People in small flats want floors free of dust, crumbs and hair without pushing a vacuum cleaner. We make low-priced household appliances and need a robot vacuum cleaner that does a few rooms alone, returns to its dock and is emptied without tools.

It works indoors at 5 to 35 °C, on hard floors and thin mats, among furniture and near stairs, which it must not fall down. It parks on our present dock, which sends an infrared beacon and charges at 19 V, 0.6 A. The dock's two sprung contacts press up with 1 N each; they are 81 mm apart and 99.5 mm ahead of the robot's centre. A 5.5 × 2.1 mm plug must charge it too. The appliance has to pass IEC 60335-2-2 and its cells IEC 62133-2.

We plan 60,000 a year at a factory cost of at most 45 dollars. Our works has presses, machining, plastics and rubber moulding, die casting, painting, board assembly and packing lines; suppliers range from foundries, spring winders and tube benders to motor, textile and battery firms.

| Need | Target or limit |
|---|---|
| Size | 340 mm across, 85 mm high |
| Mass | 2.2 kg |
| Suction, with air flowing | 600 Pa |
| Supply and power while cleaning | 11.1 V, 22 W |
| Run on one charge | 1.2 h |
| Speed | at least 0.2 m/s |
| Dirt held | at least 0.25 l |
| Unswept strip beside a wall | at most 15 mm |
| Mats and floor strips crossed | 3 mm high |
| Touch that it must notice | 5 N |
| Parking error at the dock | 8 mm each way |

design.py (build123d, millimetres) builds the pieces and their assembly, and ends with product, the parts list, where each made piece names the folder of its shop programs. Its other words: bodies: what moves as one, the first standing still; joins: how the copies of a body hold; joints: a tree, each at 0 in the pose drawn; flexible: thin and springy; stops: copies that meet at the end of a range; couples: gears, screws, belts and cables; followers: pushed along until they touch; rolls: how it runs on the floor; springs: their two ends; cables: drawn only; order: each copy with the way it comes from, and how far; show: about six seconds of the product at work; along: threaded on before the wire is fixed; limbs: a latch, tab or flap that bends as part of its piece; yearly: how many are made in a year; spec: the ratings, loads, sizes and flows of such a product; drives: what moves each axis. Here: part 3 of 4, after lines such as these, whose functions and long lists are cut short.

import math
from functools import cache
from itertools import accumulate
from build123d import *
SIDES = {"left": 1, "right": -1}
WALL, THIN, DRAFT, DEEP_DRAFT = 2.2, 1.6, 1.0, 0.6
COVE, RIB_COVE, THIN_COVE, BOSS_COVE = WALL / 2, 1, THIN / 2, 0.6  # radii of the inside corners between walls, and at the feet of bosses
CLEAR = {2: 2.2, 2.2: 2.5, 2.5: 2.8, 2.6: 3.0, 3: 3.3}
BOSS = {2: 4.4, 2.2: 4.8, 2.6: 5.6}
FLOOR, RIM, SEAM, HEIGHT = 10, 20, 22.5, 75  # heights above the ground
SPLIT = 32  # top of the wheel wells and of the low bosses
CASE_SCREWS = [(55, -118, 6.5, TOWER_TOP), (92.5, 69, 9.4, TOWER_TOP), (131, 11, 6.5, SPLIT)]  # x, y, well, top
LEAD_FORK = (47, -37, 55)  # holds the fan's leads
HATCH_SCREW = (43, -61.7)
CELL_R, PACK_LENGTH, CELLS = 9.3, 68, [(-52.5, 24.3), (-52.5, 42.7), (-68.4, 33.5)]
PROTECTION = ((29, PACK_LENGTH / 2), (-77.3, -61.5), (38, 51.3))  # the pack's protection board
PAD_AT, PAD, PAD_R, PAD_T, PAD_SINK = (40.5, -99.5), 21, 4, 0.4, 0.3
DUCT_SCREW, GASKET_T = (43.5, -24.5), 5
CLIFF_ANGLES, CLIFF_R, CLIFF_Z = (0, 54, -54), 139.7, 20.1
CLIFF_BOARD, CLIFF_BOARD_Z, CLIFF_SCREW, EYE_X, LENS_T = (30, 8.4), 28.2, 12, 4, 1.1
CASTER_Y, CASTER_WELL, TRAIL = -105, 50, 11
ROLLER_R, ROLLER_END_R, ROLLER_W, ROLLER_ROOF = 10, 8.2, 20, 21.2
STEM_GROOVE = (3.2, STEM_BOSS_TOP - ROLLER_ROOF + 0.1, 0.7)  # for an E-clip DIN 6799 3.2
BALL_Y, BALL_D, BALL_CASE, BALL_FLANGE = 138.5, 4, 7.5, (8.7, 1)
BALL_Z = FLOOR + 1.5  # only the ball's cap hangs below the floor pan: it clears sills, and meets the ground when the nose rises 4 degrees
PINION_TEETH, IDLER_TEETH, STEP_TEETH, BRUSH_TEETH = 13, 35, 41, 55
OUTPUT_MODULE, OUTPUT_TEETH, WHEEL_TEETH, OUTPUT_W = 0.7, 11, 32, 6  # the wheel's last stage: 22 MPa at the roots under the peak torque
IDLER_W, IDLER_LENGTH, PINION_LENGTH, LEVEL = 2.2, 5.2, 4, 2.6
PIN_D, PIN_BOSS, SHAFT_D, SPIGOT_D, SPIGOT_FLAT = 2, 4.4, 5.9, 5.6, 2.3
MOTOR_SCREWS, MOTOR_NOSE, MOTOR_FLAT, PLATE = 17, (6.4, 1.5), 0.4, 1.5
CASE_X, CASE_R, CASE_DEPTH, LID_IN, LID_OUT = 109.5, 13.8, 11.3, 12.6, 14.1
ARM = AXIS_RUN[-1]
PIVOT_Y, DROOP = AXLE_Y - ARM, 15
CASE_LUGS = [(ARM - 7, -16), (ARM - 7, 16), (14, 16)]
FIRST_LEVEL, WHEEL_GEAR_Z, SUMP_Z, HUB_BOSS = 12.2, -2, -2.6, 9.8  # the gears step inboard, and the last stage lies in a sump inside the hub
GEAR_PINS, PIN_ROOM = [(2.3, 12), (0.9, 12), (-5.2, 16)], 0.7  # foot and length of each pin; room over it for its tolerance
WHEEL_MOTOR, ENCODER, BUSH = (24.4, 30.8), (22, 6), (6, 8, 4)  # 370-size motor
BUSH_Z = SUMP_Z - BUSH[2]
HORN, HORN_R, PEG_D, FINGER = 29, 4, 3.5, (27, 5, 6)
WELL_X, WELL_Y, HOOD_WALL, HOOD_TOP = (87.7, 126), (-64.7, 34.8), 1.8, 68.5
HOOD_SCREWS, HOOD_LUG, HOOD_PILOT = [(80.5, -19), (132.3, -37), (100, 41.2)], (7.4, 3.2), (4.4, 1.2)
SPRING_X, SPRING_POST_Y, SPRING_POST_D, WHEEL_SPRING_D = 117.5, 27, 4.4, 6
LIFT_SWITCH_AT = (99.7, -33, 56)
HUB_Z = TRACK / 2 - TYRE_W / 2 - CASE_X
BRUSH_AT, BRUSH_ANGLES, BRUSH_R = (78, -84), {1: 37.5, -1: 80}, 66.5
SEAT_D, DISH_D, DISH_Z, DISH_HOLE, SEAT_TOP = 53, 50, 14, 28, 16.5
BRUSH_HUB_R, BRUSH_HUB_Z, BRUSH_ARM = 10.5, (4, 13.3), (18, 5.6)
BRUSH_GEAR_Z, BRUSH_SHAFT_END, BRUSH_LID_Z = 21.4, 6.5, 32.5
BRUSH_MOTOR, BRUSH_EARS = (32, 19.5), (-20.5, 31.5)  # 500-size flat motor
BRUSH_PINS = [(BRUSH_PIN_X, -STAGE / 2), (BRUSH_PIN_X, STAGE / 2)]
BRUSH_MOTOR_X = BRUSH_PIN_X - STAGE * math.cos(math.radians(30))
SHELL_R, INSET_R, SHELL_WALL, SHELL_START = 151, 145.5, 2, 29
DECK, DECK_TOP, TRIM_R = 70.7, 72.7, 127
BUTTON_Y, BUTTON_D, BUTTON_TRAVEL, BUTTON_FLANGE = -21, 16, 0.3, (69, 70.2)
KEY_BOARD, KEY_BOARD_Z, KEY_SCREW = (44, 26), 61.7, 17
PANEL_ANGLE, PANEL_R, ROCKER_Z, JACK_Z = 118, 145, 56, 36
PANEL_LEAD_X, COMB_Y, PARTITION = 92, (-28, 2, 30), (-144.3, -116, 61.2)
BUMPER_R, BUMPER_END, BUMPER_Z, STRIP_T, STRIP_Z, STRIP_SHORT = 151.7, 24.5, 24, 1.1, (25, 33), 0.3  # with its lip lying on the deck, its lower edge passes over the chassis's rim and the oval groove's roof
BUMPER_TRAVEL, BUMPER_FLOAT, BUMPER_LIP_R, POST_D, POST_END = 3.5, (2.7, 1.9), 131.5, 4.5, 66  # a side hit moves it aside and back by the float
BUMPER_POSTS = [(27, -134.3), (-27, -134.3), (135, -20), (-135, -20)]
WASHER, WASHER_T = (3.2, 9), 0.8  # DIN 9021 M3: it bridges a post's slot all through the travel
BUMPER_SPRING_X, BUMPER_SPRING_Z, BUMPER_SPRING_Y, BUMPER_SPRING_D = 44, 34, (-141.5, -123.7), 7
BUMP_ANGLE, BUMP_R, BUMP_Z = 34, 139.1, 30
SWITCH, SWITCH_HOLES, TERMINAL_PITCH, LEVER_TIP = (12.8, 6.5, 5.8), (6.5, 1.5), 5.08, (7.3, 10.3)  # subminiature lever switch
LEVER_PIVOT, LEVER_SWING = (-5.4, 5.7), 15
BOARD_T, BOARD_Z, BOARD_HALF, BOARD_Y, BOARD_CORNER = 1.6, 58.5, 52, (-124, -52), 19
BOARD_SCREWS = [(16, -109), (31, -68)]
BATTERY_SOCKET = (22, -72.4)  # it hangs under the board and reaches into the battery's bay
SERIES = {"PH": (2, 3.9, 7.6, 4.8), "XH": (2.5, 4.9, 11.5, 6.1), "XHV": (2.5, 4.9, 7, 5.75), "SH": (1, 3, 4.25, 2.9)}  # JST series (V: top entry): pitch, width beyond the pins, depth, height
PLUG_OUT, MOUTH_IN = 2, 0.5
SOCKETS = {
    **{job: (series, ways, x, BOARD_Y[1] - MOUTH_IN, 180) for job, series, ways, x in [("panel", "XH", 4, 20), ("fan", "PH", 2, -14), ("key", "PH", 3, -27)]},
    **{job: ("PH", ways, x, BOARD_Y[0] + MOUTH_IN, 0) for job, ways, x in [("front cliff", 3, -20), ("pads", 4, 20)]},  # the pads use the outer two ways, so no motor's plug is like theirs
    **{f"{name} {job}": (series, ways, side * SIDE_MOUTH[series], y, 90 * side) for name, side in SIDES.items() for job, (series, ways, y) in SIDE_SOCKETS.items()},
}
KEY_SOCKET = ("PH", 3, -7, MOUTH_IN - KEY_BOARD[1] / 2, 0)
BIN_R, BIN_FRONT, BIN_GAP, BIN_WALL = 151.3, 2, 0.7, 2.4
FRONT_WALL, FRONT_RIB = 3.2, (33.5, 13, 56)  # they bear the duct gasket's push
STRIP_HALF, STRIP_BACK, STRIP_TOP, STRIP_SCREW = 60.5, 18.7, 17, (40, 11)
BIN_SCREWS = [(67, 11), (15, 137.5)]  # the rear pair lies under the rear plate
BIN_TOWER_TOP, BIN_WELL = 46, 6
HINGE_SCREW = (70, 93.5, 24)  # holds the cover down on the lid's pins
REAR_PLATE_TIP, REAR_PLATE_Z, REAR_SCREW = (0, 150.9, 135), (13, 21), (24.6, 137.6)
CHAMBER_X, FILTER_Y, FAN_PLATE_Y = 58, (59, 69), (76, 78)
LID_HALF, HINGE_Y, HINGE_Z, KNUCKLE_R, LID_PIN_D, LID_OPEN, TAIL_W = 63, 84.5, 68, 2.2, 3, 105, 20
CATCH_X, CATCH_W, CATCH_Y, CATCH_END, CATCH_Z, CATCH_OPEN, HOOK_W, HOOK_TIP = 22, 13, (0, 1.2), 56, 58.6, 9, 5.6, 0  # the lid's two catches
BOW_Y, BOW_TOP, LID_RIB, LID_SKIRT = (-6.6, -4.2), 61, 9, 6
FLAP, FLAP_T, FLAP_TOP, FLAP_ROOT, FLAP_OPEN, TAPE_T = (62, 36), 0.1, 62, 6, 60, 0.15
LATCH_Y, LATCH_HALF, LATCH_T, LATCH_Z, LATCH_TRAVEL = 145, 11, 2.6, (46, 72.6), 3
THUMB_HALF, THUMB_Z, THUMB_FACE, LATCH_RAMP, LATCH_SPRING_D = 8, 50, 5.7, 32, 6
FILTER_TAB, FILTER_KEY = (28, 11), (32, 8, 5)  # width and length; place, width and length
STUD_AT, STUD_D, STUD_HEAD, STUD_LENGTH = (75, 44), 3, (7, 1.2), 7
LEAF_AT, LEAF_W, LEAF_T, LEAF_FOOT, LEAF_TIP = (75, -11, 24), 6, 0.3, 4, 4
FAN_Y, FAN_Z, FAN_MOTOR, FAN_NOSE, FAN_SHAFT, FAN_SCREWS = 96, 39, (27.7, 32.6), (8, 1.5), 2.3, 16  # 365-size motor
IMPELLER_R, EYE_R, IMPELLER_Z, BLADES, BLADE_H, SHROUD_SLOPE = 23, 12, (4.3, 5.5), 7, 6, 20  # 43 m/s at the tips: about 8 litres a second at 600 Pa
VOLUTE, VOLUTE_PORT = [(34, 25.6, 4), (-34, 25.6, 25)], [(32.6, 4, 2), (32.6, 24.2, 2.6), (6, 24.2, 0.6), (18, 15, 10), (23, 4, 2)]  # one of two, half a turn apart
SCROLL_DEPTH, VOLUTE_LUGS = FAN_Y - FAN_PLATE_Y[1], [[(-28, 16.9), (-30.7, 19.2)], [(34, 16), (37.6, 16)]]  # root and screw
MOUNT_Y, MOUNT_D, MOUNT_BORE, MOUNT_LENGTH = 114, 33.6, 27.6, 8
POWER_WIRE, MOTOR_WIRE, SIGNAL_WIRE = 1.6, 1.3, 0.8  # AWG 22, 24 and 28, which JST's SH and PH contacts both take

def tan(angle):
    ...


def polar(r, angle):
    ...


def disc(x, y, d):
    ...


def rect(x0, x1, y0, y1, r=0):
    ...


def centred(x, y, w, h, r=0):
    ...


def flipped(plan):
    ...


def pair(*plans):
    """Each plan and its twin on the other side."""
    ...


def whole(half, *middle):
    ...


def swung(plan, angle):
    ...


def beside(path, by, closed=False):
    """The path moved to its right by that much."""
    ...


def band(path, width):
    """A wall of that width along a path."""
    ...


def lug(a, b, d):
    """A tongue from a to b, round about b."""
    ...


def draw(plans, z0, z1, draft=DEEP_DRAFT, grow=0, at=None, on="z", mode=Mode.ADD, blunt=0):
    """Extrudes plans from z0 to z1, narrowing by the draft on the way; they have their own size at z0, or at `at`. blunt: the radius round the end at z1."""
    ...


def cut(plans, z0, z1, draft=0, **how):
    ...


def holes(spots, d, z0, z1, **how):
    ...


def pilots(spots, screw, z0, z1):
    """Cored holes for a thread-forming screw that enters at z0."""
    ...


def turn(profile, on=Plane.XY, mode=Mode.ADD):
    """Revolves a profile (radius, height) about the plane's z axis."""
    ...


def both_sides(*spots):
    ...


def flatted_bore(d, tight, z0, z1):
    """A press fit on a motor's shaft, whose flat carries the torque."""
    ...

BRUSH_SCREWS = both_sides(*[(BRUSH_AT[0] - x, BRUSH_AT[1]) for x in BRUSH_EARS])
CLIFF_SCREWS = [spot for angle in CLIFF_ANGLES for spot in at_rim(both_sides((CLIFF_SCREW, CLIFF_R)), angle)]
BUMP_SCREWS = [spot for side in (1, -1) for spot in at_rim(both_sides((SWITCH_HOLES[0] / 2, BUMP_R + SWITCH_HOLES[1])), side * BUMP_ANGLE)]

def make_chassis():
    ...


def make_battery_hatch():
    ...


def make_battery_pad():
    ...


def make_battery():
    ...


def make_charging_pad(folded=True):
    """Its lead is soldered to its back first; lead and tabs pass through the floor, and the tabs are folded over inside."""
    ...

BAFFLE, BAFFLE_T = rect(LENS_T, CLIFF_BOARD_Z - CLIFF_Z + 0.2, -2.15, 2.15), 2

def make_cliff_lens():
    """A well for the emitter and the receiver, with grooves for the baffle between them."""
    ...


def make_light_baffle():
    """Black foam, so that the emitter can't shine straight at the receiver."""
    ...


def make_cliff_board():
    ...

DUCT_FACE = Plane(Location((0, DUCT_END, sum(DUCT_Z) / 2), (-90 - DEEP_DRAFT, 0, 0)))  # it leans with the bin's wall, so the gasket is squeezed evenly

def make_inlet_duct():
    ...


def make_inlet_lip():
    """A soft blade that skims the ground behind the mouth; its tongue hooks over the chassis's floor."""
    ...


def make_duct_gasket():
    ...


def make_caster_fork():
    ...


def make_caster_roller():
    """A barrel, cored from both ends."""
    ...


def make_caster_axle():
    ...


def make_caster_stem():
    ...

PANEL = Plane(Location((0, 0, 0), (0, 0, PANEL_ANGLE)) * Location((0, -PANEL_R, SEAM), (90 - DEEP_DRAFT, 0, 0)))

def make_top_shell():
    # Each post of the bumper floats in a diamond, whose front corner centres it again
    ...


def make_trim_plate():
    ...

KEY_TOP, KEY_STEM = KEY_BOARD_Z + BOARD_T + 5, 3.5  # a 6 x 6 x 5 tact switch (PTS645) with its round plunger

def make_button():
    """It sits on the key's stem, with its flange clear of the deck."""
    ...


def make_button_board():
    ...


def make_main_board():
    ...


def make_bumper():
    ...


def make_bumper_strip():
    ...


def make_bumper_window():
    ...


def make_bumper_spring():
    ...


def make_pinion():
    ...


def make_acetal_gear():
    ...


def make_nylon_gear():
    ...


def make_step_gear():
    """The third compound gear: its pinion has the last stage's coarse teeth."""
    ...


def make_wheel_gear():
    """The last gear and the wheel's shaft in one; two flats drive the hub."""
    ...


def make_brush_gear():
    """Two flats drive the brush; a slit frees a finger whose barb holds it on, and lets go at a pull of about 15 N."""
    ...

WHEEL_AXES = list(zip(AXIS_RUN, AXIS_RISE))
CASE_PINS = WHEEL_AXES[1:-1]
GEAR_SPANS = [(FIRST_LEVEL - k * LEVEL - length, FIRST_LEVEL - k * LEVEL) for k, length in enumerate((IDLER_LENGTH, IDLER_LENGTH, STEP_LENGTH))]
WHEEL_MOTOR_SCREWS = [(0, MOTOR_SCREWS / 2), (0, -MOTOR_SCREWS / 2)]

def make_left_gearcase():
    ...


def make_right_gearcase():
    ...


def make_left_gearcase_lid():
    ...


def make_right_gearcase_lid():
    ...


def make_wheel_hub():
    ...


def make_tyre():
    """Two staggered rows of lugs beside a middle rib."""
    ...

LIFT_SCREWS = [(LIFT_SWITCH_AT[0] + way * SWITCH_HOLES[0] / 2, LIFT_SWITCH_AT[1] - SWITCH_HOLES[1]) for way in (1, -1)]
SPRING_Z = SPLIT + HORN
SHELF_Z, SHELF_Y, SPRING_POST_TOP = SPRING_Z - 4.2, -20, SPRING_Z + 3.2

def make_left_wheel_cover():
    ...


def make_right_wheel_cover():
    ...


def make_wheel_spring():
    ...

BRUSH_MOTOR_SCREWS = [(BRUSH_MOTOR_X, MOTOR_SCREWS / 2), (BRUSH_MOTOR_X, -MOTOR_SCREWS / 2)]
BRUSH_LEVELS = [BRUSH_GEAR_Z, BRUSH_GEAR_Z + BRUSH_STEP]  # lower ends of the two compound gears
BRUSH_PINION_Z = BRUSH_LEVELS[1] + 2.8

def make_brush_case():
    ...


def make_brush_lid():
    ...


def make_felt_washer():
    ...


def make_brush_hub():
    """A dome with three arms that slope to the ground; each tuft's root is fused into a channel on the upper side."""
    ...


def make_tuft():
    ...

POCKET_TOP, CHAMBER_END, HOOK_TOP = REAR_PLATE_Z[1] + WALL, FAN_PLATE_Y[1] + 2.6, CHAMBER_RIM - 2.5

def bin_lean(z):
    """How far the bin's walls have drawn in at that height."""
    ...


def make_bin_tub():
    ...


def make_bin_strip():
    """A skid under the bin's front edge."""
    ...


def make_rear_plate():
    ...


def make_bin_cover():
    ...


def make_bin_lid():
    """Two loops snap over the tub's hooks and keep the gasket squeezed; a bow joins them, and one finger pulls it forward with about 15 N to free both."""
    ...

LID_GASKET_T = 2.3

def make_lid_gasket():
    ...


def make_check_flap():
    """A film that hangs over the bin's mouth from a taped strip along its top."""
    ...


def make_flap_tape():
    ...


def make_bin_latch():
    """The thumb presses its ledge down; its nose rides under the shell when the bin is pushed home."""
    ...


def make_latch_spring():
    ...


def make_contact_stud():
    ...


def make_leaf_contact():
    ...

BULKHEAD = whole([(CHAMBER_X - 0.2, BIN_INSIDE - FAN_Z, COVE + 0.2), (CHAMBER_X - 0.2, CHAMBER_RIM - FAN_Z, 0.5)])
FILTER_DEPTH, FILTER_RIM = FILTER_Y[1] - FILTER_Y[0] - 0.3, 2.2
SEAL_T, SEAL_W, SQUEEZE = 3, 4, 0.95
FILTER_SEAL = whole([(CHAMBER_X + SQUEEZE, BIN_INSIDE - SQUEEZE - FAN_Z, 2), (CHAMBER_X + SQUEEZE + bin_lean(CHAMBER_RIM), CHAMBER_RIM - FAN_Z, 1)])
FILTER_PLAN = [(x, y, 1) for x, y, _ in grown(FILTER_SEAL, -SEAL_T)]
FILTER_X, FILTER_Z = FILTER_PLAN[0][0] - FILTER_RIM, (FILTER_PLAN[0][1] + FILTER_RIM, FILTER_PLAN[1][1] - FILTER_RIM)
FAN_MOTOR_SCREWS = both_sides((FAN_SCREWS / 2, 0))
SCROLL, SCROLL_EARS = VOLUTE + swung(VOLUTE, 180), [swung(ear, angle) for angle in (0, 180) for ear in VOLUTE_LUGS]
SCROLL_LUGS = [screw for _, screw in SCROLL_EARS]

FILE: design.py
def make_filter_frame():
    """A rim with a grid on its clean side, which backs the paper. A finger lifts it by the tab; the key lets it in one way only."""
    pitch, (tab_w, tab_length), (key_x, key_w, key_length) = 2 * (FILTER_X - 1) / 5, FILTER_TAB, FILTER_KEY
    with BuildPart() as frame:
        draw(FILTER_PLAN, 0, FILTER_DEPTH)
        cut(rect(-FILTER_X, FILTER_X, *FILTER_Z), FILTER_DEPTH, 1.4, DEEP_DRAFT, at=1.4)
        cut([centred(k * pitch, sum(FILTER_Z) / 2, pitch - 2, FILTER_Z[1] - FILTER_Z[0] - 4, 2) for k in range(-2, 3)], 0, 1.4)
        draw(centred(0, FILTER_Z[1] + FILTER_RIM / 2, tab_w, FILTER_RIM - 0.3), FILTER_DEPTH, FILTER_DEPTH + tab_length)
        draw(centred(key_x, FILTER_Z[0] - FILTER_RIM / 2, key_w, FILTER_RIM - 0.3), FILTER_DEPTH, FILTER_DEPTH + key_length)
    return frame.part


def make_filter_seal():
    with BuildPart() as seal:
        draw(FILTER_SEAL, 0, SEAL_W, 0)
        cut(FILTER_PLAN, 0, SEAL_W)
    return seal.part


def make_filter_paper():
    folds, t = 44, 0.5
    line = [(FILTER_X * (2 * k / folds - 1), 1.4 + 6.8 * (k % 2)) for k in range(folds + 1)]
    with BuildPart() as paper:
        draw(line + [(x, z + 2 * t) for x, z in reversed(line)], *FILTER_Z, 0, on="y")
    return paper.part


def make_fan_plate():
    """The fan's front half and the dirt chamber's back wall in one; its rim carries a seal like the filter's."""
    top = FAN_Y - FAN_PLATE_Y[0] - 0.1
    with BuildPart() as plate:
        draw(BULKHEAD, SCROLL_DEPTH, top, 0)
        rim = FAN_Y - FILTER_Y[1] - WALL - 0.1
        draw(FILTER_PLAN, top, rim)
        cut(FILTER_PLAN, rim, top, DEEP_DRAFT, grow=-1.4)
        r = EYE_R + 1.5
        turn([(0, SCROLL_DEPTH), (r, SCROLL_DEPTH), (r, top - 0.8), (r + 1, top), (0, top)], mode=Mode.SUBTRACT)
        holes(SCROLL_LUGS, CLEAR[2.2], 0, top)
    return plate.part


def make_fan_scroll():
    """Two volutes open from 1.8 at top and bottom to 10 at the sides, and each ends in a port that blows back along the motor."""
    with BuildPart() as scroll:
        draw(SCROLL, 0, SCROLL_DEPTH, DRAFT, THIN / 2)
        draw([lug(root, screw, BOSS[2.2] + 0.5) for root, screw in SCROLL_EARS], 0, SCROLL_DEPTH, DRAFT)
        cut(SCROLL, SCROLL_DEPTH, PLATE, DEEP_DRAFT, grow=-THIN / 2, at=PLATE)
        cut([swung(VOLUTE_PORT, angle) for angle in (0, 180)], 0, PLATE)
        pilots(SCROLL_LUGS, 2.2, SCROLL_DEPTH, PLATE)
        holes([(0, 0)], FAN_NOSE[0] + 0.1, 0, PLATE)
        holes(FAN_MOTOR_SCREWS, CLEAR[2.5], 0, PLATE)
    return scroll.part


def shroud_z(r):
    return IMPELLER_Z[1] + BLADE_H + (IMPELLER_R - r) * tan(SHROUD_SLOPE)


def make_impeller():
    """Backward-curved blades on a disc; it turns anticlockwise about z."""
    z0, z1 = IMPELLER_Z
    blade = band([polar(EYE_R, 0), (*polar(17, -22), 14), polar(IMPELLER_R - 0.7, -46)], 1.1)
    with BuildPart() as impeller:
        turn([(0, z0), (IMPELLER_R, z0), (IMPELLER_R, z1), (3.4, z1), (2.6, 11.5), (0, 11.5)])
        draw([swung(blade, 360 * k / BLADES) for k in range(BLADES)], z1, shroud_z(EYE_R) + 0.5)
        turn([(EYE_R - 1, shroud_z(EYE_R - 1)), (IMPELLER_R + 1, shroud_z(IMPELLER_R + 1)), (IMPELLER_R + 1, 20), (EYE_R - 1, 20)], mode=Mode.SUBTRACT)
        flatted_bore(FAN_SHAFT, 0.05, z0, 11.5)
    return impeller.part


def make_impeller_shroud():
    r, neck = IMPELLER_R, SCROLL_DEPTH + 1
    with BuildPart() as shroud:
        turn([(r, shroud_z(r)), (r, shroud_z(r) + 1.1), (EYE_R + 1.1, shroud_z(EYE_R + 1.1) + 1.1), (EYE_R + 1, neck), (EYE_R - 0.1, neck), (EYE_R, shroud_z(EYE_R))])
    return shroud.part


def make_fan_mount():
    with BuildPart() as mount:
        turn(rect(MOUNT_BORE / 2, MOUNT_D / 2, 0, MOUNT_LENGTH))
    return mount.part


# Bought parts
def pan_screw(d, length, head_d, head_h, pointed):
    tip = [(d / 10, -length), (d / 2, 0.8 * d - length)] if pointed else [(0.38 * d, -length), (d / 2, 0.12 * d - length)]
    with BuildPart() as screw:
        turn([(0, -length), *tip, (d / 2, 0), (head_d / 2, 0), (head_d / 2, 0.55 * head_h), (head_d / 3, head_h), (0, head_h)])
        cut([centred(0, 0, 0.55 * head_d, 0.2 * d), centred(0, 0, 0.2 * d, 0.55 * head_d)], 0.45 * head_h, head_h)
    return screw.part


def tapping_screw(d, length):
    return pan_screw(d, length, 1.9 * d, 0.83 * d, True)


def ring(bore, outside, length):
    with BuildPart() as part:
        turn(rect(bore / 2, outside / 2, 0, length))
    return part.part


def dowel(length):
    r = PIN_D / 2
    with BuildPart() as pin:
        turn([(0, 0), (r - 0.2, 0), (r, 0.2), (r, length - 0.2), (r - 0.2, length), (0, length)])
    return pin.part


def e_clip():
    with BuildPart() as clip:
        turn(rect(STEM_GROOVE[0] / 2, 3.5, 0, 0.6))
        cut([(0, -1.35), (1.6, -1.35), (3.7, -1.6), (3.7, 1.6), (1.6, 1.35), (0, 1.35)], 0, 0.6)
    return clip.part


def motor(size, nose, shaft_d, screws, thread=2.5, tail=(0, 0)):
    """A can motor with its face at z = 0 and two tags at its back."""
    (d, length), (tail_d, tail_length) = size, tail
    with BuildPart() as can:
        turn([(0, -length), (d / 2, -length, 0.6), (d / 2, 0, 1), (nose[0] / 2, 0), (nose[0] / 2, nose[1]), (0, nose[1])])
        if tail_d:
            draw(disc(0, 0, tail_d), -length, -length - tail_length, 0)
            draw(centred(0, 0, 12, 4.5), -length - tail_length, -length - tail_length - 3, 0)
        else:
            draw(pair(centred(d / 2 - 4, 0, 0.5, 2.6)), -length, -length - 2.5, 0)
        holes([(0, 0)], shaft_d + 0.06, nose[1], 2 - length)
        holes(screws, thread, 0, -thread - 1.5)
    return can.part


def motor_shaft(d, inside, out, shoulder):
    with BuildPart() as shaft:
        turn([(0, 2.1 - inside), (d / 2, 2.1 - inside), (d / 2, out - 0.2), (d / 2 - 0.2, out), (0, out)])
        cut(rect(d / 2 - MOTOR_FLAT, d, -d, d), shoulder, out)
    return shaft.part


def microswitch():
    w, h, t = SWITCH
    with BuildPart() as switch:
        draw(rect(-w / 2, w / 2, 0, h), 0, t, 0)
        draw([rect(x - 0.45, x + 0.45, -3, 0) for x in (-TERMINAL_PITCH, 0, TERMINAL_PITCH)], t / 2 - 0.2, t / 2 + 0.2, 0)
        cut([disc(*LEVER_PIVOT, 1.26), rect(LEVER_PIVOT[0] - 0.2, LEVER_PIVOT[0] + 0.45, LEVER_PIVOT[1], h)], 0.97, t - 0.97)
        holes(both_sides((SWITCH_HOLES[0] / 2, SWITCH_HOLES[1])), CLEAR[2], 0, t)
    return switch.part


def switch_lever():
    w, h, t = SWITCH
    with BuildPart() as lever:
        draw([disc(*LEVER_PIVOT, 1.2), band([LEVER_PIVOT, (LEVER_PIVOT[0], h + 0.45, 0.4), (LEVER_TIP[0], LEVER_TIP[1] - 0.15)], 0.3)], 1, t - 1, 0)
    return lever.part


def key_switch():
    with BuildPart() as key:
        draw(centred(0, 0, 6, 6), 0, 3.5, 0)
        cut(disc(0, 0, KEY_STEM + 0.1), 1.5 - BUTTON_TRAVEL, 3.5)
    return key.part


def key_plunger():
    with BuildPart() as plunger:
        draw(disc(0, 0, KEY_STEM), 1.5, 5, 0)
    return plunger.part


def rocker_switch():
    with BuildPart() as switch:
        draw(centred(0, 0, 19, 12.7), -11, 0, 0)
        draw(centred(0, 0, 21, 15), 0, 2, 0)
        draw([(-8.3, 2), (8.3, 2), (8.3, 5.1), (0, 3.1), (-7.4, 2.1)], -5, 5, 0, on="y")
        draw(pair(centred(3.5, 0, 0.8, 4.8)), -17.1, -11, 0)
    return switch.part


def jack():
    with BuildPart() as socket:
        turn([(0, -13), (3.25, -13), (3.25, -8), (4, -8), (4, 0), (5, 0), (5, 2), (2.85, 2), (2.85, -7), (1, -7), (1, 1), (0, 1)])
    return socket.part


def jack_nut():
    with BuildPart() as nut:
        draw([polar(7.5, 60 * k) for k in range(6)], 0, 4, 0)
        holes([(0, 0)], 8, 0, 4)
    return nut.part


def plug_section(series, ways):
    """A plug's body with the ridge that keys it."""
    pitch, extra, _, height = SERIES[series]
    half = (pitch * (ways - 1) + extra) / 2 - 0.5
    return whole([(half, 0.5), (half, height - 0.6), (pitch / 2, height - 0.6), (pitch / 2, height)])


@cache
def socket(series, ways):
    """It stands on z = 0 with its mouth at y = 0, facing -y."""
    pitch, extra, depth, height = SERIES[series]
    with BuildPart() as housing:
        draw(centred(0, height / 2, pitch * (ways - 1) + extra, height), 0, depth, 0, on="y")
        cut(plug_section(series, ways), 0, 0.6 * depth, on="y")
    return housing.part


@cache
def plug(series, ways):
    pitch, extra, depth, height = SERIES[series]
    with BuildPart() as housing:
        draw(plug_section(series, ways), -PLUG_OUT, 0.6 * depth, 0, 0.015, on="y")
        draw(rect(-(pitch * (ways - 1) + extra) / 2, (pitch * (ways - 1) + extra) / 2, 0.5, height), -PLUG_OUT, 0.8 - PLUG_OUT, 0, on="y")
    return housing.part


def ball_case():
    """The rear plate clamps its flange against the bin's floor."""
    (flange_d, flange_t), r, top = BALL_FLANGE, BALL_CASE / 2, REAR_PLATE_Z[1] - BALL_Z
    with BuildPart() as case:
        turn([(0, -0.5), (r, -0.5, 0.5), (r, top - flange_t), (flange_d / 2, top - flange_t), (flange_d / 2, top), (0, top)])
        Sphere(BALL_D / 2 + 0.05, mode=Mode.SUBTRACT)
    return case.part


# Places
OVER = Rotation(180, 0, 0)


def down(spots, z):
    """Screws that point down, with their heads on z."""
    return [Location((x, y, z)) for x, y, *_ in spots]


def up(spots, z):
    return [place * OVER for place in down(spots, z)]


def rearward(x, y, z):
    return Location((x, y, z), (-90, 0, 0))


def arm(side):
    return Plane((side * CASE_X, PIVOT_Y, SPLIT), x_dir=(0, 1, 0), z_dir=(side, 0, 0)).location


def on_arm(side, spots, z):
    return [arm(side) * Location((x, side * y, z)) for x, y in spots]


def drive(side):
    return Location((side * BRUSH_AT[0], BRUSH_AT[1], 0), (0, 0, 90 + 90 * side))


def train(spots, meshes, phase):
    """Each gear's turn, from the last one back to the motor's pinion, so that teeth meet gaps."""
    turns = [phase]
    for a, b, (wheel, pinion) in zip(spots, spots[1:], meshes):
        line = math.degrees(math.atan2(b[1] - a[1], b[0] - a[0]))
        turns.append((line + 180 + (180 + (line - turns[-1]) * wheel) / pinion) % 360)
    return [Location((x, y, 0), (0, 0, turned)) for (x, y), turned in zip(spots, turns)]

WHEEL_MESHES = [(WHEEL_TEETH, OUTPUT_TEETH), (STEP_TEETH, PINION_TEETH)] + [(IDLER_TEETH, PINION_TEETH)] * 2  # 66.5 : 1
BRUSH_MESHES = [(BRUSH_TEETH, PINION_TEETH)] + [(IDLER_TEETH, PINION_TEETH)] * 2  # 30.7 : 1
WHEEL_PINION_Z = FIRST_LEVEL - PINION_LENGTH


def wheel_train(side):
    """Wheel gear, step gear, second and first compound gear, pinion."""
    lifts = [Location(), *(Location((0, 0, high)) * OVER for _, high in GEAR_SPANS[::-1]), Location((0, 0, WHEEL_PINION_Z))]
    return [arm(side) * place * lift for place, lift in zip(train([(x, side * y) for x, y in WHEEL_AXES[::-1]], WHEEL_MESHES, 0), lifts)]


def wheel_pins(length):
    return [on_arm(side, [spot], foot)[0] for side in LR for spot, (foot, size) in zip(CASE_PINS, GEAR_PINS) if size == length]


def brush_train(side):
    """Brush gear, second and first compound gear, pinion."""
    lifts = [Location(), *(Location((0, 0, z + IDLER_LENGTH)) * OVER for z in BRUSH_LEVELS), Location((0, 0, BRUSH_PINION_Z))]
    return [drive(side) * place * lift for place, lift in zip(train([(0, 0), *BRUSH_PINS, (BRUSH_MOTOR_X, 0)], BRUSH_MESHES, BRUSH_ANGLES[side] - 90 - 90 * side), lifts)]


def on_rim(angle, r, z):
    return Location((0, 0, z), (0, 0, 180 + angle)) * Location((0, r, 0))


def forward(y, z=FAN_Z):
    return Plane((0, y, z), x_dir=(1, 0, 0), z_dir=(0, -1, 0)).location


LR = list(SIDES.values())
FAN = forward(FAN_Y)
FILTER = forward(FILTER_Y[1] - 0.15)
FLAP_AT = Location((0, BIN_FRONT + FRONT_WALL - bin_lean(FLAP_TOP), FLAP_TOP), (90 + DEEP_DRAFT, 180, 0)) * Location((0, 0, TAPE_T))
CASTER = Location((0, CASTER_Y, 0))
ROLLER = Location((0, CASTER_Y - TRAIL, ROLLER_R), (0, 90, 0))
WHEELS = [arm(side) * Location((ARM, 0, HUB_Z)) for side in LR]
BRUSH_MOTORS = [drive(side) * Location((BRUSH_MOTOR_X, 0, BRUSH_LID_Z + PLATE)) * OVER for side in LR]
BRUSH_MOTOR_HOLES = [(0, y) for _, y in BRUSH_MOTOR_SCREWS]
SWITCHES = [
    on_rim(BUMP_ANGLE, BUMP_R, BUMP_Z),
    on_rim(-BUMP_ANGLE, BUMP_R, BUMP_Z + SWITCH[2]) * Rotation(0, 180, 0),
    Location((*LIFT_SWITCH_AT[:2], LIFT_SWITCH_AT[2] + SWITCH[2])) * OVER,
    Location((-LIFT_SWITCH_AT[0], *LIFT_SWITCH_AT[1:]), (0, 0, 180)),
]
UPRIGHT = Location((0, -SERIES["SH"][3] / 2, BOARD_T + SERIES["SH"][2]), (-90, 0, 0))
CONNECTORS = {
    **{job: (series, ways, Location((x, y, BOARD_Z + BOARD_T), (0, 0, angle))) for job, (series, ways, x, y, angle) in SOCKETS.items()},
    "battery": ("XHV", 3, Plane((BATTERY_SOCKET[0] + SERIES["XHV"][3] / 2, BATTERY_SOCKET[1], BOARD_Z - SERIES["XHV"][2]), x_dir=(0, -1, 0), z_dir=(-1, 0, 0)).location),
    "button board": (*KEY_SOCKET[:2], Location((KEY_SOCKET[2], BUTTON_Y + KEY_SOCKET[3], KEY_BOARD_Z + BOARD_T))),
    **{f"{name} cliff board": ("SH", 3, on_rim(angle, CLIFF_R, CLIFF_BOARD_Z) * UPRIGHT) for name, angle in zip(("front", "left", "right"), CLIFF_ANGLES)},
}
SPRING_POSTS = both_sides((SPRING_X, SPRING_POST_Y))
WASHERS = up(BUMPER_POSTS, POST_END) + down(SPRING_POSTS, SPRING_POST_TOP)
SCREWS = {
    "Screw 2.6x10": {
        "case": [place for x, y, _, top in CASE_SCREWS for place in up(both_sides((x, y)), top - WALL)],
        "wheel covers": down(both_sides(*HOOD_SCREWS), SPLIT + HOOD_LUG[1]),
        "brush drives": down(BRUSH_SCREWS, BRUSH_LID_Z + PLATE),
        "duct": down(both_sides(DUCT_SCREW), SPLIT),
        "bin cover": up(both_sides(*BIN_SCREWS), BIN_TOWER_TOP - WALL),
        "bin hinge": down(both_sides(HINGE_SCREW), HINGE_SCREW[2] + 2),
        **{f"{name} wheel": [place * OVER] for name, place in zip(SIDES, WHEELS)},
    },
    "Screw 2.2x6.5": {
        "main board": down(both_sides(*BOARD_SCREWS), BOARD_Z + BOARD_T),
        "hatch": up(both_sides(HATCH_SCREW), FLOOR + 1.8),
        "cliff boards": down(CLIFF_SCREWS, CLIFF_BOARD_Z + BOARD_T),
        "contacts": down(both_sides(LEAF_AT), LEAF_AT[2] + LEAF_T),
        "button board": up(both_sides((KEY_SCREW, BUTTON_Y)), KEY_BOARD_Z),
        "bumper": up(BUMPER_POSTS, POST_END - WASHER_T),
        "wheel springs": down(SPRING_POSTS, SPRING_POST_TOP + WASHER_T),
        **{f"{name} gearcase": on_arm(side, CASE_LUGS, CASE_DEPTH + 2) for name, side in SIDES.items()},
        "fan": [FAN * place for place in down(SCROLL_LUGS, FAN_Y - FAN_PLATE_Y[0] - 0.1)],
        "bin strip": down(both_sides(STRIP_SCREW), STRIP_TOP + WALL),
        "rear plate": up(both_sides(REAR_SCREW), REAR_PLATE_Z[1] - 2),
    },
    "Screw 2x10": {
        "bump switches": down(BUMP_SCREWS, BUMP_Z + SWITCH[2]),
        "left lift switch": up(LIFT_SCREWS, LIFT_SWITCH_AT[2]),
        "right lift switch": up(flipped(LIFT_SCREWS), LIFT_SWITCH_AT[2]),
    },
    # The motors' screws come with a locking patch
    "Screw M3x5": {f"{name} wheel motor": on_arm(side, WHEEL_MOTOR_SCREWS, PLATE) for name, side in SIDES.items()},
    "Screw M2.5x4": {
        **{f"{name} brush motor": [drive(side) * place for place in up(BRUSH_MOTOR_SCREWS, BRUSH_LID_Z)] for name, side in SIDES.items()},
        "fan motor": [FAN * place for place in down(FAN_MOTOR_SCREWS, PLATE)],
    },
}


def seats(size):
    return [place for places in SCREWS[size].values() for place in places]


def screws(*jobs):
    """The names of the screws that do these jobs."""
    return [f"{size}-{k + 1}" for size, kinds in SCREWS.items() for k, job in enumerate(job for job, places in kinds.items() for _ in places) if job in jobs]


def jobs_of(series, ways):
    return [job for job, kind in CONNECTORS.items() if kind[:2] == (series, ways)]


def mouths(series, ways):
    return [CONNECTORS[job][2] for job in jobs_of(series, ways)]


def connector(half, job):
    """The name of a job's socket or plug."""
    series, ways, _ = CONNECTORS[job]
    return f"{half} {series}{ways}-{jobs_of(series, ways).index(job) + 1}"


if __name__ == "__main__":
    pinion, acetal_gear, nylon_gear, step_gear = make_pinion(), make_acetal_gear(), make_nylon_gear(), make_step_gear()
    wheel_gear, wheel_hub, tyre, wheel_spring = make_wheel_gear(), make_wheel_hub(), make_tyre(), make_wheel_spring()
    brush_gear, brush_case, brush_lid, brush_hub, tuft, felt = make_brush_gear(), make_brush_case(), make_brush_lid(), make_brush_hub(), make_tuft(), make_felt_washer()
    pad, lens, baffle, cliff_board, bumper_spring = make_charging_pad(), make_cliff_lens(), make_light_baffle(), make_cliff_board(), make_bumper_spring()
    stud, leaf, seal, switch, lever = make_contact_stud(), make_leaf_contact(), make_filter_seal(), microswitch(), switch_lever()
    wheel_motor, wheel_rotor = motor(WHEEL_MOTOR, MOTOR_NOSE, PIN_D, WHEEL_MOTOR_SCREWS, 3, ENCODER), motor_shaft(PIN_D, WHEEL_MOTOR[1], 12, WHEEL_PINION_Z)
    brush_motor, brush_rotor = motor(BRUSH_MOTOR, MOTOR_NOSE, PIN_D, BRUSH_MOTOR_HOLES), motor_shaft(PIN_D, BRUSH_MOTOR[1], 8, BRUSH_LID_Z + PLATE - BRUSH_PINION_Z - PINION_LENGTH)
    short_pin, long_pin, bush, washer = dowel(12), dowel(16), ring(*BUSH), ring(*WASHER, WASHER_T)
    long_screw, small_screw, switch_screw = tapping_screw(2.6, 10), tapping_screw(2.2, 6.5), tapping_screw(2, 10)
    m3_screw, m2_5_screw = pan_screw(3, 5, 5.6, 2.4, False), pan_screw(2.5, 4, 5, 2.1, False)
    key_at = Location((0, BUTTON_Y, KEY_BOARD_Z + BOARD_T))

    assembly = Compound(children=[
        Location() * make_chassis(),  # Chassis-1
        Location() * make_top_shell(),  # Top shell-1
        Location() * make_trim_plate(),  # Trim plate-1
        Location() * make_bumper(),  # Bumper-1
        Location() * make_bumper_strip(),  # Bumper strip-1
        Location() * make_bumper_window(),  # Bumper window-1
        *[rearward(side * BUMPER_SPRING_X, BUMPER_SPRING_Y[0], BUMPER_SPRING_Z) * bumper_spring for side in LR],  # Bumper spring
        Location((0, BUTTON_Y, 0)) * make_button(),  # Button-1
        Location((0, BUTTON_Y, KEY_BOARD_Z)) * make_button_board(),  # Button board-1
        key_at * key_switch(),  # Start key-1
        key_at * key_plunger(),  # Start key plunger-1
        PANEL.location * Location((0, ROCKER_Z - SEAM, 0)) * rocker_switch(),  # Power switch-1
        PANEL.location * Location((0, JACK_Z - SEAM, 0)) * jack(),  # Charging jack-1
        PANEL.location * Location((0, JACK_Z - SEAM, -SHELL_WALL - 4)) * jack_nut(),  # Jack nut-1
        Location((0, 0, BOARD_Z)) * make_main_board(),  # Main board-1
        *[place * socket("PH", 2) for place in mouths("PH", 2)],  # Socket PH2
        *[place * plug("PH", 2) for place in mouths("PH", 2)],  # Plug PH2
        *[place * socket("PH", 3) for place in mouths("PH", 3)],  # Socket PH3
        *[place * plug("PH", 3) for place in mouths("PH", 3)],  # Plug PH3
        *[place * socket("PH", 4) for place in mouths("PH", 4)],  # Socket PH4
        *[place * plug("PH", 4) for place in mouths("PH", 4)],  # Plug PH4
        *[place * socket("PH", 5) for place in mouths("PH", 5)],  # Socket PH5
        *[place * plug("PH", 5) for place in mouths("PH", 5)],  # Plug PH5
        *[place * socket("XHV", 3) for place in mouths("XHV", 3)],  # Socket XHV3
        *[place * plug("XHV", 3) for place in mouths("XHV", 3)],  # Plug XHV3
        *[place * socket("XH", 4) for place in mouths("XH", 4)],  # Socket XH4
        *[place * plug("XH", 4) for place in mouths("XH", 4)],  # Plug XH4
        *[place * socket("SH", 2) for place in mouths("SH", 2)],  # Socket SH2
        *[place * plug("SH", 2) for place in mouths("SH", 2)],  # Plug SH2
        *[place * socket("SH", 3) for place in mouths("SH", 3)],  # Socket SH3
        *[place * plug("SH", 3) for place in mouths("SH", 3)],  # Plug SH3
        Location() * make_battery(),  # Battery-1
        Location((0, -58, FLOOR + 2)) * make_battery_pad(),  # Battery pad-1
        Location() * make_battery_hatch(),  # Battery hatch-1
        *[Location((x, y, FLOOR + PAD_SINK - PAD_T)) * pad for x, y in both_sides(PAD_AT)],  # Charging pad
        *[on_rim(angle, CLIFF_R, CLIFF_Z) * lens for angle in CLIFF_ANGLES],  # Cliff lens
        *[on_rim(angle, CLIFF_R, CLIFF_Z) * Location((BAFFLE_T / 2, 0, 0), (0, -90, 0)) * baffle for angle in CLIFF_ANGLES],  # Light baffle
        *[on_rim(angle, CLIFF_R, CLIFF_BOARD_Z) * cliff_board for angle in CLIFF_ANGLES],  # Cliff board
        *[place * switch for place in SWITCHES],  # Microswitch
        *[place * lever for place in SWITCHES],  # Microswitch lever
        Location() * make_inlet_duct(),  # Inlet duct-1
        Location() * make_inlet_lip(),  # Inlet lip-1
        DUCT_FACE.location * make_duct_gasket(),  # Duct gasket-1
        *[Location(spot) * leaf for spot in both_sides(LEAF_AT)],  # Leaf contact
        CASTER * make_caster_fork(),  # Caster fork-1
        CASTER * Location((0, 0, ROLLER_ROOF)) * make_caster_stem(),  # Caster stem-1
        CASTER * Location((0, 0, ROLLER_ROOF + STEM_GROOVE[1] + 0.02)) * e_clip(),  # E-clip-1
        ROLLER * make_caster_axle(),  # Caster axle-1
        ROLLER * make_caster_roller(),  # Caster roller-1
        Location() * make_left_wheel_cover(),  # Left wheel cover-1
        Location() * make_right_wheel_cover(),  # Right wheel cover-1
        arm(1) * make_left_gearcase(),  # Left gearcase-1
        arm(-1) * make_right_gearcase(),  # Right gearcase-1
        arm(1) * make_left_gearcase_lid(),  # Left gearcase lid-1
        arm(-1) * make_right_gearcase_lid(),  # Right gearcase lid-1
        *[arm(side) * wheel_motor for side in LR],  # Wheel motor
        *[wheel_train(side)[4] * Location((0, 0, -WHEEL_PINION_Z)) * wheel_rotor for side in LR],  # Wheel motor shaft
        *[place * short_pin for place in wheel_pins(12)],  # Pin 2x12
        *[place * long_pin for place in wheel_pins(16)],  # Pin 2x16
        *[arm(side) * Location((ARM, 0, BUSH_Z)) * bush for side in LR],  # Bush
        *[wheel_train(side)[0] * wheel_gear for side in LR],  # Wheel gear
        *[wheel_train(side)[1] * step_gear for side in LR],  # Step gear
        *[wheel_train(side)[3] * acetal_gear for side in LR],  # Acetal gear
        *[wheel_train(side)[2] * nylon_gear for side in LR],  # Nylon gear
        *[wheel_train(side)[4] * pinion for side in LR],  # Pinion
        *[place * wheel_hub for place in WHEELS],  # Wheel hub
        *[place * tyre for place in WHEELS],  # Tyre
        *[rearward(side * SPRING_X, PIVOT_Y + PEG_D / 2, SPRING_Z) * wheel_spring for side in LR],  # Wheel spring
        *[drive(side) * brush_case for side in LR],  # Brush case
        *[drive(side) * brush_lid for side in LR],  # Brush lid
        *[place * brush_motor for place in BRUSH_MOTORS],  # Brush motor
        *[brush_train(side)[3] * Location((0, 0, BRUSH_LID_Z + PLATE - BRUSH_PINION_Z)) * OVER * brush_rotor for side in LR],  # Brush motor shaft
        *[drive(side) * place * long_pin for side in LR for place in down(BRUSH_PINS, SEAT_TOP + 0.8)],  # Pin 2x16
        *[brush_train(side)[0] * brush_gear for side in LR],  # Brush gear
        *[brush_train(side)[1] * nylon_gear for side in LR],  # Nylon gear
        *[brush_train(side)[2] * acetal_gear for side in LR],  # Acetal gear
        *[brush_train(side)[3] * pinion for side in LR],  # Pinion
        *[drive(side) * Location((0, 0, BRUSH_HUB_Z[1] - 0.1)) * felt for side in LR],  # Felt washer
        *[brush_train(side)[0] * brush_hub for side in LR],  # Brush hub
        *[brush_train(side)[0] * Rotation(0, 0, 120 * k) * tuft for side in LR for k in range(3)],  # Tuft
        Location() * make_bin_tub(),  # Bin tub-1
        Location() * make_bin_strip(),  # Bin strip-1
        Location() * make_rear_plate(),  # Rear plate-1
        Location((0, BALL_Y, BALL_Z)) * ball_case(),  # Ball unit-1
        Location((0, BALL_Y, BALL_Z)) * Sphere(BALL_D / 2),  # Ball unit ball-1
        Location() * make_bin_cover(),  # Bin cover-1
        Location() * make_bin_lid(),  # Bin lid-1
        Location((0, 0, HINGE_Z - LID_GASKET_T)) * make_lid_gasket(),  # Lid gasket-1
        FLAP_AT * Location((0, 0, -TAPE_T)) * make_flap_tape(),  # Flap tape-1
        FLAP_AT * make_check_flap(),  # Check flap-1
        Location((0, LATCH_Y, 0)) * make_bin_latch(),  # Bin latch-1
        Location((0, LATCH_Y, POCKET_TOP)) * make_latch_spring(),  # Latch spring-1
        *[rearward(x, BIN_FRONT + bin_lean(z), z) * stud for x, z in both_sides(STUD_AT)],  # Contact stud
        FILTER * make_filter_frame(),  # Filter frame-1
        *[place * seal for place in (FILTER * Location((0, 0, COVE)), forward(FAN_PLATE_Y[0] + 0.1))],  # Filter seal
        FILTER * make_filter_paper(),  # Filter paper-1
        FAN * make_fan_plate(),  # Fan plate-1
        FAN * make_fan_scroll(),  # Fan scroll-1
        FAN * make_impeller(),  # Impeller-1
        FAN * make_impeller_shroud(),  # Impeller shroud-1
        FAN * motor(FAN_MOTOR, FAN_NOSE, FAN_SHAFT, FAN_MOTOR_SCREWS),  # Fan motor-1
        FAN * motor_shaft(FAN_SHAFT, FAN_MOTOR[1], 11.5, IMPELLER_Z[0]),  # Fan motor shaft-1
        forward(MOUNT_Y + MOUNT_LENGTH / 2) * make_fan_mount(),  # Fan mount-1
        *[place * washer for place in WASHERS],  # Washer
        *[place * long_screw for place in seats("Screw 2.6x10")],  # Screw 2.6x10
        *[place * small_screw for place in seats("Screw 2.2x6.5")],  # Screw 2.2x6.5
        *[place * switch_screw for place in seats("Screw 2x10")],  # Screw 2x10
        *[place * m3_screw for place in seats("Screw M3x5")],  # Screw M3x5
        *[place * m2_5_screw for place in seats("Screw M2.5x4")],  # Screw M2.5x4
    ])


# Cables. Motors, switches, pads, leaves and studs get their leads on the bench, before they are fitted
RED, DARK, YELLOW, BLUE, GREEN = "red plastic", "black plastic", "yellow plastic", "blue plastic", "green plastic"
BEND = 3.4  # radius in diameters


def rounded(corners, radius):
    """Points and headings along straight runs with round bends."""
    corners = [Vector(corner) for corner in corners]
    ways = [(b - a).normalized() for a, b in zip(corners, corners[1:])]
    path = [(corners[0], ways[0])]
    for corner, a, b in zip(corners[1:], ways, ways[1:]):
        lead = radius * tan(a.get_angle(b) / 2)
        if (corner - a * lead - path[-1][0]).dot(a) > 1:
            path.append((corner - a * lead, a))
        path.append((corner + b * lead, b))
    if (corners[-1] - path[-1][0]).dot(ways[-1]) <= 1:
        path.pop()
    return [*path, (corners[-1], ways[-1])]


def wire(d, finish, path, on="chassis", to=None):
    owners = [on] * (len(path) - 1) + [to or on]
    return {"d": d, "finish": finish, "through": [[owner, [round(v, 2) for v in point], [round(v, 3) for v in way]] for owner, (point, way) in zip(owners, path)]}


def cable(d, finish, *corners, on="chassis"):
    return wire(d, finish, rounded(corners, BEND * d), on)


def harness(job, finishes, corners, last_step, to=None):
    """Cores side by side from a plug, twisted evenly so that at the far end each lies last_step from the one before."""
    first_step, half = plug_back(job, 2) - plug_back(job, 1), (len(finishes) - 1) / 2
    path = rounded([plug_back(job), *corners], BEND * SIGNAL_WIRE + half * first_step.length)
    across, run = [first_step.normalized()], [0]
    for (p, a), (q, b) in zip(path, path[1:]):
        across.append(across[-1].rotate(Axis((0, 0, 0), a.cross(b)), a.get_angle(b)) if a.get_angle(b) > 0.1 else across[-1])
        run.append(run[-1] + (q - p).length)
    twist = math.degrees(math.atan2(across[-1].cross(last_step).dot(path[-1][1]), across[-1].dot(last_step)))
    shares = [length / run[-1] for length in run]
    steps = [side.rotate(Axis((0, 0, 0), way), twist * share) * (first_step.length * (1 - share) + last_step.length * share) for side, (_, way), share in zip(across, path, shares)]
    return [wire(SIGNAL_WIRE, finish, [(point + step * (k - half), way) for (point, way), step in zip(path, steps)], to=to) for k, finish in enumerate(finishes)]


def sensor_harness(job, far_job, *corners):
    return harness(job, (RED, DARK, YELLOW), [*corners, plug_back(far_job)], plug_back(far_job, 2) - plug_back(far_job, 1))


def spot(place, x, y, z):
    return (place * Location((x, y, z))).position


def plug_back(job, pin=None, out=0):
    """Where a pin's wire, or the whole cable, leaves its plug, or a point that far straight out from there."""
    series, ways, place = CONNECTORS[job]
    pitch, _, _, height = SERIES[series]
    return spot(place, pitch * (pin - (ways + 1) / 2) if pin else 0, -PLUG_OUT - out, height / 2)


def leaving(job, pin, out):
    return plug_back(job, pin), plug_back(job, pin, out)


def with_z(point, z):
    return Vector(point.X, point.Y, z)


def battery_leads():
    """They are 120 long and lie folded over the front cell, so the pack comes right out before its plug is pulled."""
    (x, _), (front, back), (_, top) = PROTECTION
    for k, pin in enumerate(sorted((1, 2, 3), key=lambda pin: plug_back("battery", pin).Y)):
        (start, corner), lane, z = leaving("battery", pin, BEND * MOTOR_WIRE), (MOTOR_WIRE + 0.1) * k, top - 1
        out, home, fold = front + 0.3 + lane, back - 1 - lane, 2 - PACK_LENGTH / 2 + lane
        yield cable(MOTOR_WIRE, (RED, DARK, YELLOW)[pin - 1], start, corner, (10, corner.Y, corner.Z), (-10, out, z), (fold, out, z), (fold, home, z), (x, home, z))


def panel_leads():
    """Four wires lie in the shell's combs, over the left wheel cover: the outer two go to the rocker switch, the inner two to the jack."""
    start, high, x = plug_back("panel"), (HOOD_TOP + DECK) / 2, PANEL_LEAD_X
    axis = lambda r: polar(r, PANEL_ANGLE - 90)
    plan = [(start.X, start.Y), (start.X, -41), (48, -41), (72, -41), (x, -41), (x, x * tan(PANEL_ANGLE - 90)), axis(PANEL_R)]
    for pin, finish, across, z, depth, drop in [(1, RED, 3.5, ROCKER_Z, 17.1, 24), (2, DARK, 1.25, JACK_Z, 13, 27), (3, BLUE, -1.25, JACK_Z, 13, 27), (4, RED, -3.5, ROCKER_Z, 17.1, 24)]:
        run = [(x, y, level_z) for (x, y, _), level_z in zip(beside(plan, plug_back("panel", pin).X - start.X), [start.Z] * 3 + [high] * 3)]
        corner, end = (spot(PANEL.location, -across, z - SEAM, -inward) for inward in (drop, depth))
        yield cable(POWER_WIRE, finish, *run, with_z(corner, high), corner, end)


def key_leads():
    """A loop lets the shell be lifted and laid aside before it is unplugged."""
    low, high = plug_back("key", out=6.5), plug_back("button board", out=6)
    return sensor_harness("key", "button board", low, (-72, low.Y, low.Z), (-72, -8, high.Z), (-32, -8, high.Z), (-32, high.Y, high.Z), high)


def fan_leads():
    for pin, side, finish in ((1, 1, RED), (2, -1, DARK)):
        start, corner = leaving("fan", pin, 3)
        foot = Vector(side * LEAF_AT[0], LEAF_AT[1] - LEAF_FOOT, LEAF_AT[2] + LEAF_T)
        yield cable(MOTOR_WIRE, finish, start, corner, (start.X, *LEAD_FORK[1:]), (side * 60, *LEAD_FORK[1:]), with_z(foot, 45), foot)
        x, z, tag_y = side * STUD_AT[0], STUD_AT[1], FAN_Y + FAN_MOTOR[1] + 1
        yield cable(MOTOR_WIRE, finish, (x, BIN_FRONT + bin_lean(z) + STUD_LENGTH, z), (x + side * 3, 104, z), (side * 50, tag_y, FAN_Z), (side * (FAN_MOTOR[0] / 2 - 3.75), tag_y, FAN_Z), on="bin")


def pad_leads():
    for pin, side, finish, low, over in ((1, -1, BLUE, 42, (-30, -122, 39)), (4, 1, DARK, 48, (34, -116, 40))):
        start, corner = leaving("pads", pin, 5)
        tab = Vector(side * PAD_AT[0], PAD_AT[1], FLOOR + PAD_SINK)
        yield cable(MOTOR_WIRE, finish, start, corner, with_z(corner, low), over, with_z(tab, 26), tab)


def side_leads(name, side):
    corner, tail = plug_back(f"{name} wheel", out=8), spot(arm(side), 0, 0, -WHEEL_MOTOR[1] - ENCODER[1] - 3)
    yield from harness(f"{name} wheel", (RED, DARK, BLUE, YELLOW, GREEN), [corner, (corner.X, tail.Y, tail.Z), tail], Vector(0, side * SERIES["PH"][0]), f"{name} suspension")
    yield from sensor_harness(f"{name} cliff", f"{name} cliff board", plug_back(f"{name} cliff", out=40), with_z(plug_back(f"{name} cliff board"), corner.Z))
    for k, pin in enumerate((1, 2)[::side]):  # the front pin, then the rear one
        tag = Vector(side * (BRUSH_AT[0] - BRUSH_MOTOR_X + (2 * k - 1) * (BRUSH_MOTOR[0] / 2 - 4)), BRUSH_AT[1] + 1, BRUSH_LID_Z + PLATE + BRUSH_MOTOR[1] + 2.5)
        start = plug_back(f"{name} brush", pin)
        yield cable(SIGNAL_WIRE, (RED, DARK)[pin - 1], start, (tag.X, start.Y, start.Z), tag)
        corner, end = (spot(SWITCHES[side < 0], -TERMINAL_PITCH * k, -inward, SWITCH[2] / 2) for inward in (7, 3))
        start, out = leaving(f"{name} bump", pin, 6 + 4 * k)
        yield cable(SIGNAL_WIRE, (YELLOW, DARK)[pin - 1], start, out, with_z(corner, start.Z), corner, end)
        start, out = leaving(f"{name} lift", pin, 27 - 2 * k)
        x, y, z = LIFT_SWITCH_AT[0] - TERMINAL_PITCH * (1 - k) - 0.45, LIFT_SWITCH_AT[1] + 2.4, LIFT_SWITCH_AT[2] + SWITCH[2] / 2
        past = [(side * (x - 4), y + 2, z)] * k
        yield cable(SIGNAL_WIRE, (YELLOW, DARK)[pin - 1], start, out, (out.X, y + 2 * k, z), *past, (side * x, y, z))


CABLES = [
    *battery_leads(), *panel_leads(), *key_leads(), *fan_leads(), *pad_leads(), *(lead for name, side in SIDES.items() for lead in side_leads(name, side)),
    *sensor_harness("front cliff", "front cliff board", plug_back("front cliff", out=7), (-14, -135, 48), with_z(plug_back("front cliff board"), 48)),
]


# The product
X, Y, Z = [1, 0, 0], [0, 1, 0], [0, 0, 1]
BACK_X, FRONT, BELOW = [-1, 0, 0], [0, -1, 0], [0, 0, -1]
BLACK, GLOSS, GREY, WHITE, NATURAL = "#38373c plastic", "#19191c plastic", "#4a494f plastic", "white plastic", "#ece6d4 plastic"
BIN_OUT, CATCHES_OPEN = 155, {"lid catches": CATCH_OPEN}


def made(material, finish, *names, **more):
    return {name: {"folder": name.lower().replace(" ", "_"), "material": material, "finish": finish, **more} for name in names}


def bought_motor(name, label, grams, spots, d=2.5, pitch=0.45):
    label += ", knurled shaft with a flat"
    threads = [{"male": False, "d": d, "pitch": pitch, "from": [x, y, 0], "to": [x, y, -d - 1.5]} for x, y in spots]
    return {name: {"bought": label, "finish": "zinc steel", "material": "steel", "grams": grams[0], "threads": threads}, f"{name} shaft": {"bought": label, "finish": "steel", "material": "steel", "grams": grams[1]}}


def copies(name, *numbers):
    return [f"{name}-{k}" for k in numbers]


def put(names, way=None, travel=30, **more):
    return {"put": [names] if isinstance(names, str) else names, **({"from": way, "travel": travel} if way else {}), **more}


def group(name, *steps):
    return {"group": name, "steps": list(steps)}


def plug_in(job):
    return put(connector("Plug", job), list(plug_back(job, out=1) - plug_back(job)), 8)


def hinge(name, on, place, axis, **more):
    return {"name": name, "type": "hinge", "on": on, "moves": name, "at": list(place.position), "axis": axis, **more}


def gearing(names, gears, meshes):
    return [{"follows": names[k + 1], "drive": names[k], "ratio": -wheel / pinion, "between": [gears[k + 1], gears[k]]} for k, (wheel, pinion) in enumerate(meshes)]


bodies = {
    "chassis": [],
    "bumper": ["Bumper-1", "Bumper strip-1", "Bumper window-1", *copies("Washer", 1, 2, 3, 4), *screws("bumper")],
    "button": ["Button-1", "Start key plunger-1"],
    "caster swivel": ["Caster fork-1", "Caster stem-1", "E-clip-1", "Caster axle-1"],
    "caster roller": ["Caster roller-1"],
    # The filter also lifts out of its grooves once the lid is open
    "bin": ["Bin tub-1", "Bin strip-1", "Rear plate-1", "Ball unit-1", "Bin cover-1", "Flap tape-1", "Check flap-1", *copies("Filter seal", 1, 2), "Latch spring-1", *copies("Contact stud", 1, 2), "Filter frame-1", "Filter paper-1",
            "Fan plate-1", "Fan scroll-1", "Fan motor-1", "Fan mount-1", *screws("bin cover", "bin hinge", "fan", "bin strip", "rear plate", "fan motor")],
    "latch": ["Bin latch-1"],
    "lid": ["Bin lid-1", "Lid gasket-1"],
    "fan": ["Impeller-1", "Impeller shroud-1", "Fan motor shaft-1"],
    "rear ball": ["Ball unit ball-1"],
}

joints = [
    # The bumper also floats 2.7 to each side, so that a side hit trips only that side's switch
    {"name": "bumper", "type": "slide", "on": "chassis", "moves": "bumper", "at": [0, -BUMPER_R, HEIGHT / 2], "axis": Y, "range": [0, BUMPER_TRAVEL]},
    {"name": "button", "type": "slide", "on": "chassis", "moves": "button", "at": [0, BUTTON_Y, HEIGHT], "axis": BELOW, "range": [0, BUTTON_TRAVEL], "holds_by": ["Start key plunger-1", "Start key-1"]},
    hinge("caster swivel", "chassis", Location((0, CASTER_Y, SPLIT)), Z),
    hinge("caster roller", "caster swivel", ROLLER, X),
    {"name": "bin", "type": "slide", "on": "chassis", "moves": "bin", "at": [0, BIN_R / 2, FAN_Z], "axis": Y, "range": [0, BIN_OUT], "comes_out": True, "after": {"latch": LATCH_TRAVEL}, "holds_by": ["Bin latch-1", "Top shell-1"]},
    {"name": "latch", "type": "slide", "on": "bin", "moves": "latch", "at": [0, LATCH_Y, THUMB_Z], "axis": BELOW, "range": [0, LATCH_TRAVEL]},
    hinge("lid", "bin", Location((0, HINGE_Y, HINGE_Z)), BACK_X, range=[0, LID_OPEN], after={"latch": LATCH_TRAVEL, "bin": BIN_OUT, **CATCHES_OPEN}, holds_by=["Bin lid-1", "Bin tub-1"]),
    hinge("fan", "bin", FAN, FRONT),
    hinge("rear ball", "bin", Location((0, BALL_Y, BALL_Z)), X),  # it rolls any way
]
joins = [
    ["Trim plate-1", "Top shell-1", "glue"], ["Bumper strip-1", "Bumper-1", "glue"], ["Bumper window-1", "Bumper-1", "glue"],
    ["Start key-1", "Button board-1", "solder"], ["Button-1", "Start key plunger-1", "press"], ["Power switch-1", "Top shell-1", "snap"],
    ["Battery pad-1", "Battery hatch-1", "glue"], ["Duct gasket-1", "Inlet duct-1", "glue"],
    ["Charging pad-1", "Chassis-1", "stake"], ["Charging pad-2", "Chassis-1", "stake"],  # their tabs are folded over
    ["Caster stem-1", "Caster fork-1", "press"], ["Caster axle-1", "Caster fork-1", "snap"],  # the stem is knurled; the robot's weight keeps the axle in its seats
    ["Contact stud-1", "Bin tub-1", "press"], ["Contact stud-2", "Bin tub-1", "press"],  # knurled, pressed in with their leads already on, and pushed home by the leaf contacts
    ["Flap tape-1", "Bin tub-1", "glue"], ["Check flap-1", "Flap tape-1", "glue"], ["Lid gasket-1", "Bin lid-1", "glue"],
    ["Filter seal-1", "Filter frame-1", "glue"], ["Filter paper-1", "Filter frame-1", "glue"], ["Filter seal-2", "Fan plate-1", "glue"],
    ["Impeller shroud-1", "Impeller-1", "weld"], ["Impeller-1", "Fan motor shaft-1", "press"], ["Fan mount-1", "Fan motor-1", "press"],
]
boards = {**dict.fromkeys([*SOCKETS, "battery"], "Main board-1"), "button board": "Button board-1", "front cliff board": "Cliff board-1", "left cliff board": "Cliff board-2", "right cliff board": "Cliff board-3"}
# Plugs hold by their friction locks
joins += [join for job, board in boards.items() for join in ([connector("Socket", job), board, "solder"], [connector("Plug", job), connector("Socket", job), "press"])]
stops = [
    {"joint": "bumper", "at": 0, "between": ["Bumper-1", "Top shell-1"]},
    {"joint": "bumper", "at": BUMPER_TRAVEL, "between": ["Bumper-1", "Top shell-1"]},
    {"joint": "button", "at": BUTTON_TRAVEL, "between": ["Start key plunger-1", "Start key-1"]},
    {"joint": "latch", "at": 0, "between": ["Bin latch-1", "Bin cover-1"]},
    {"joint": "latch", "at": LATCH_TRAVEL, "between": ["Bin latch-1", "Bin tub-1"]},
    {"joint": "lid", "at": LID_OPEN, "between": ["Bin lid-1", "Bin tub-1"]},
]
springs = [{"copy": "Latch spring-1", "from": ["bin", [0, LATCH_Y, POCKET_TOP]], "to": ["latch", [0, LATCH_Y, LATCH_Z[0]]]}]
limbs = [{"name": "check flap", "of": "Check flap-1", "box": [[-FLAP[0], -FLAP[1] - 1, -1], [FLAP[0], -FLAP_ROOT, 1]], "at": list((FLAP_AT * Location((0, -FLAP_ROOT, FLAP_T / 2))).position), "axis": X, "range": [0, FLAP_OPEN]}]
limbs += [{"name": "lid catches", "of": "Bin lid-1", "box": [[-CATCH_X - CATCH_W, BOW_Y[0] - 1, CATCH_END - 1], [CATCH_X + CATCH_W, CATCH_Y[1] + 0.5, HINGE_Z - 0.1]],
           "at": [0, sum(CATCH_Y) / 2, HINGE_Z], "axis": BACK_X, "range": [0, CATCH_OPEN]}]
couples, followers, subassemblies = [], [], []
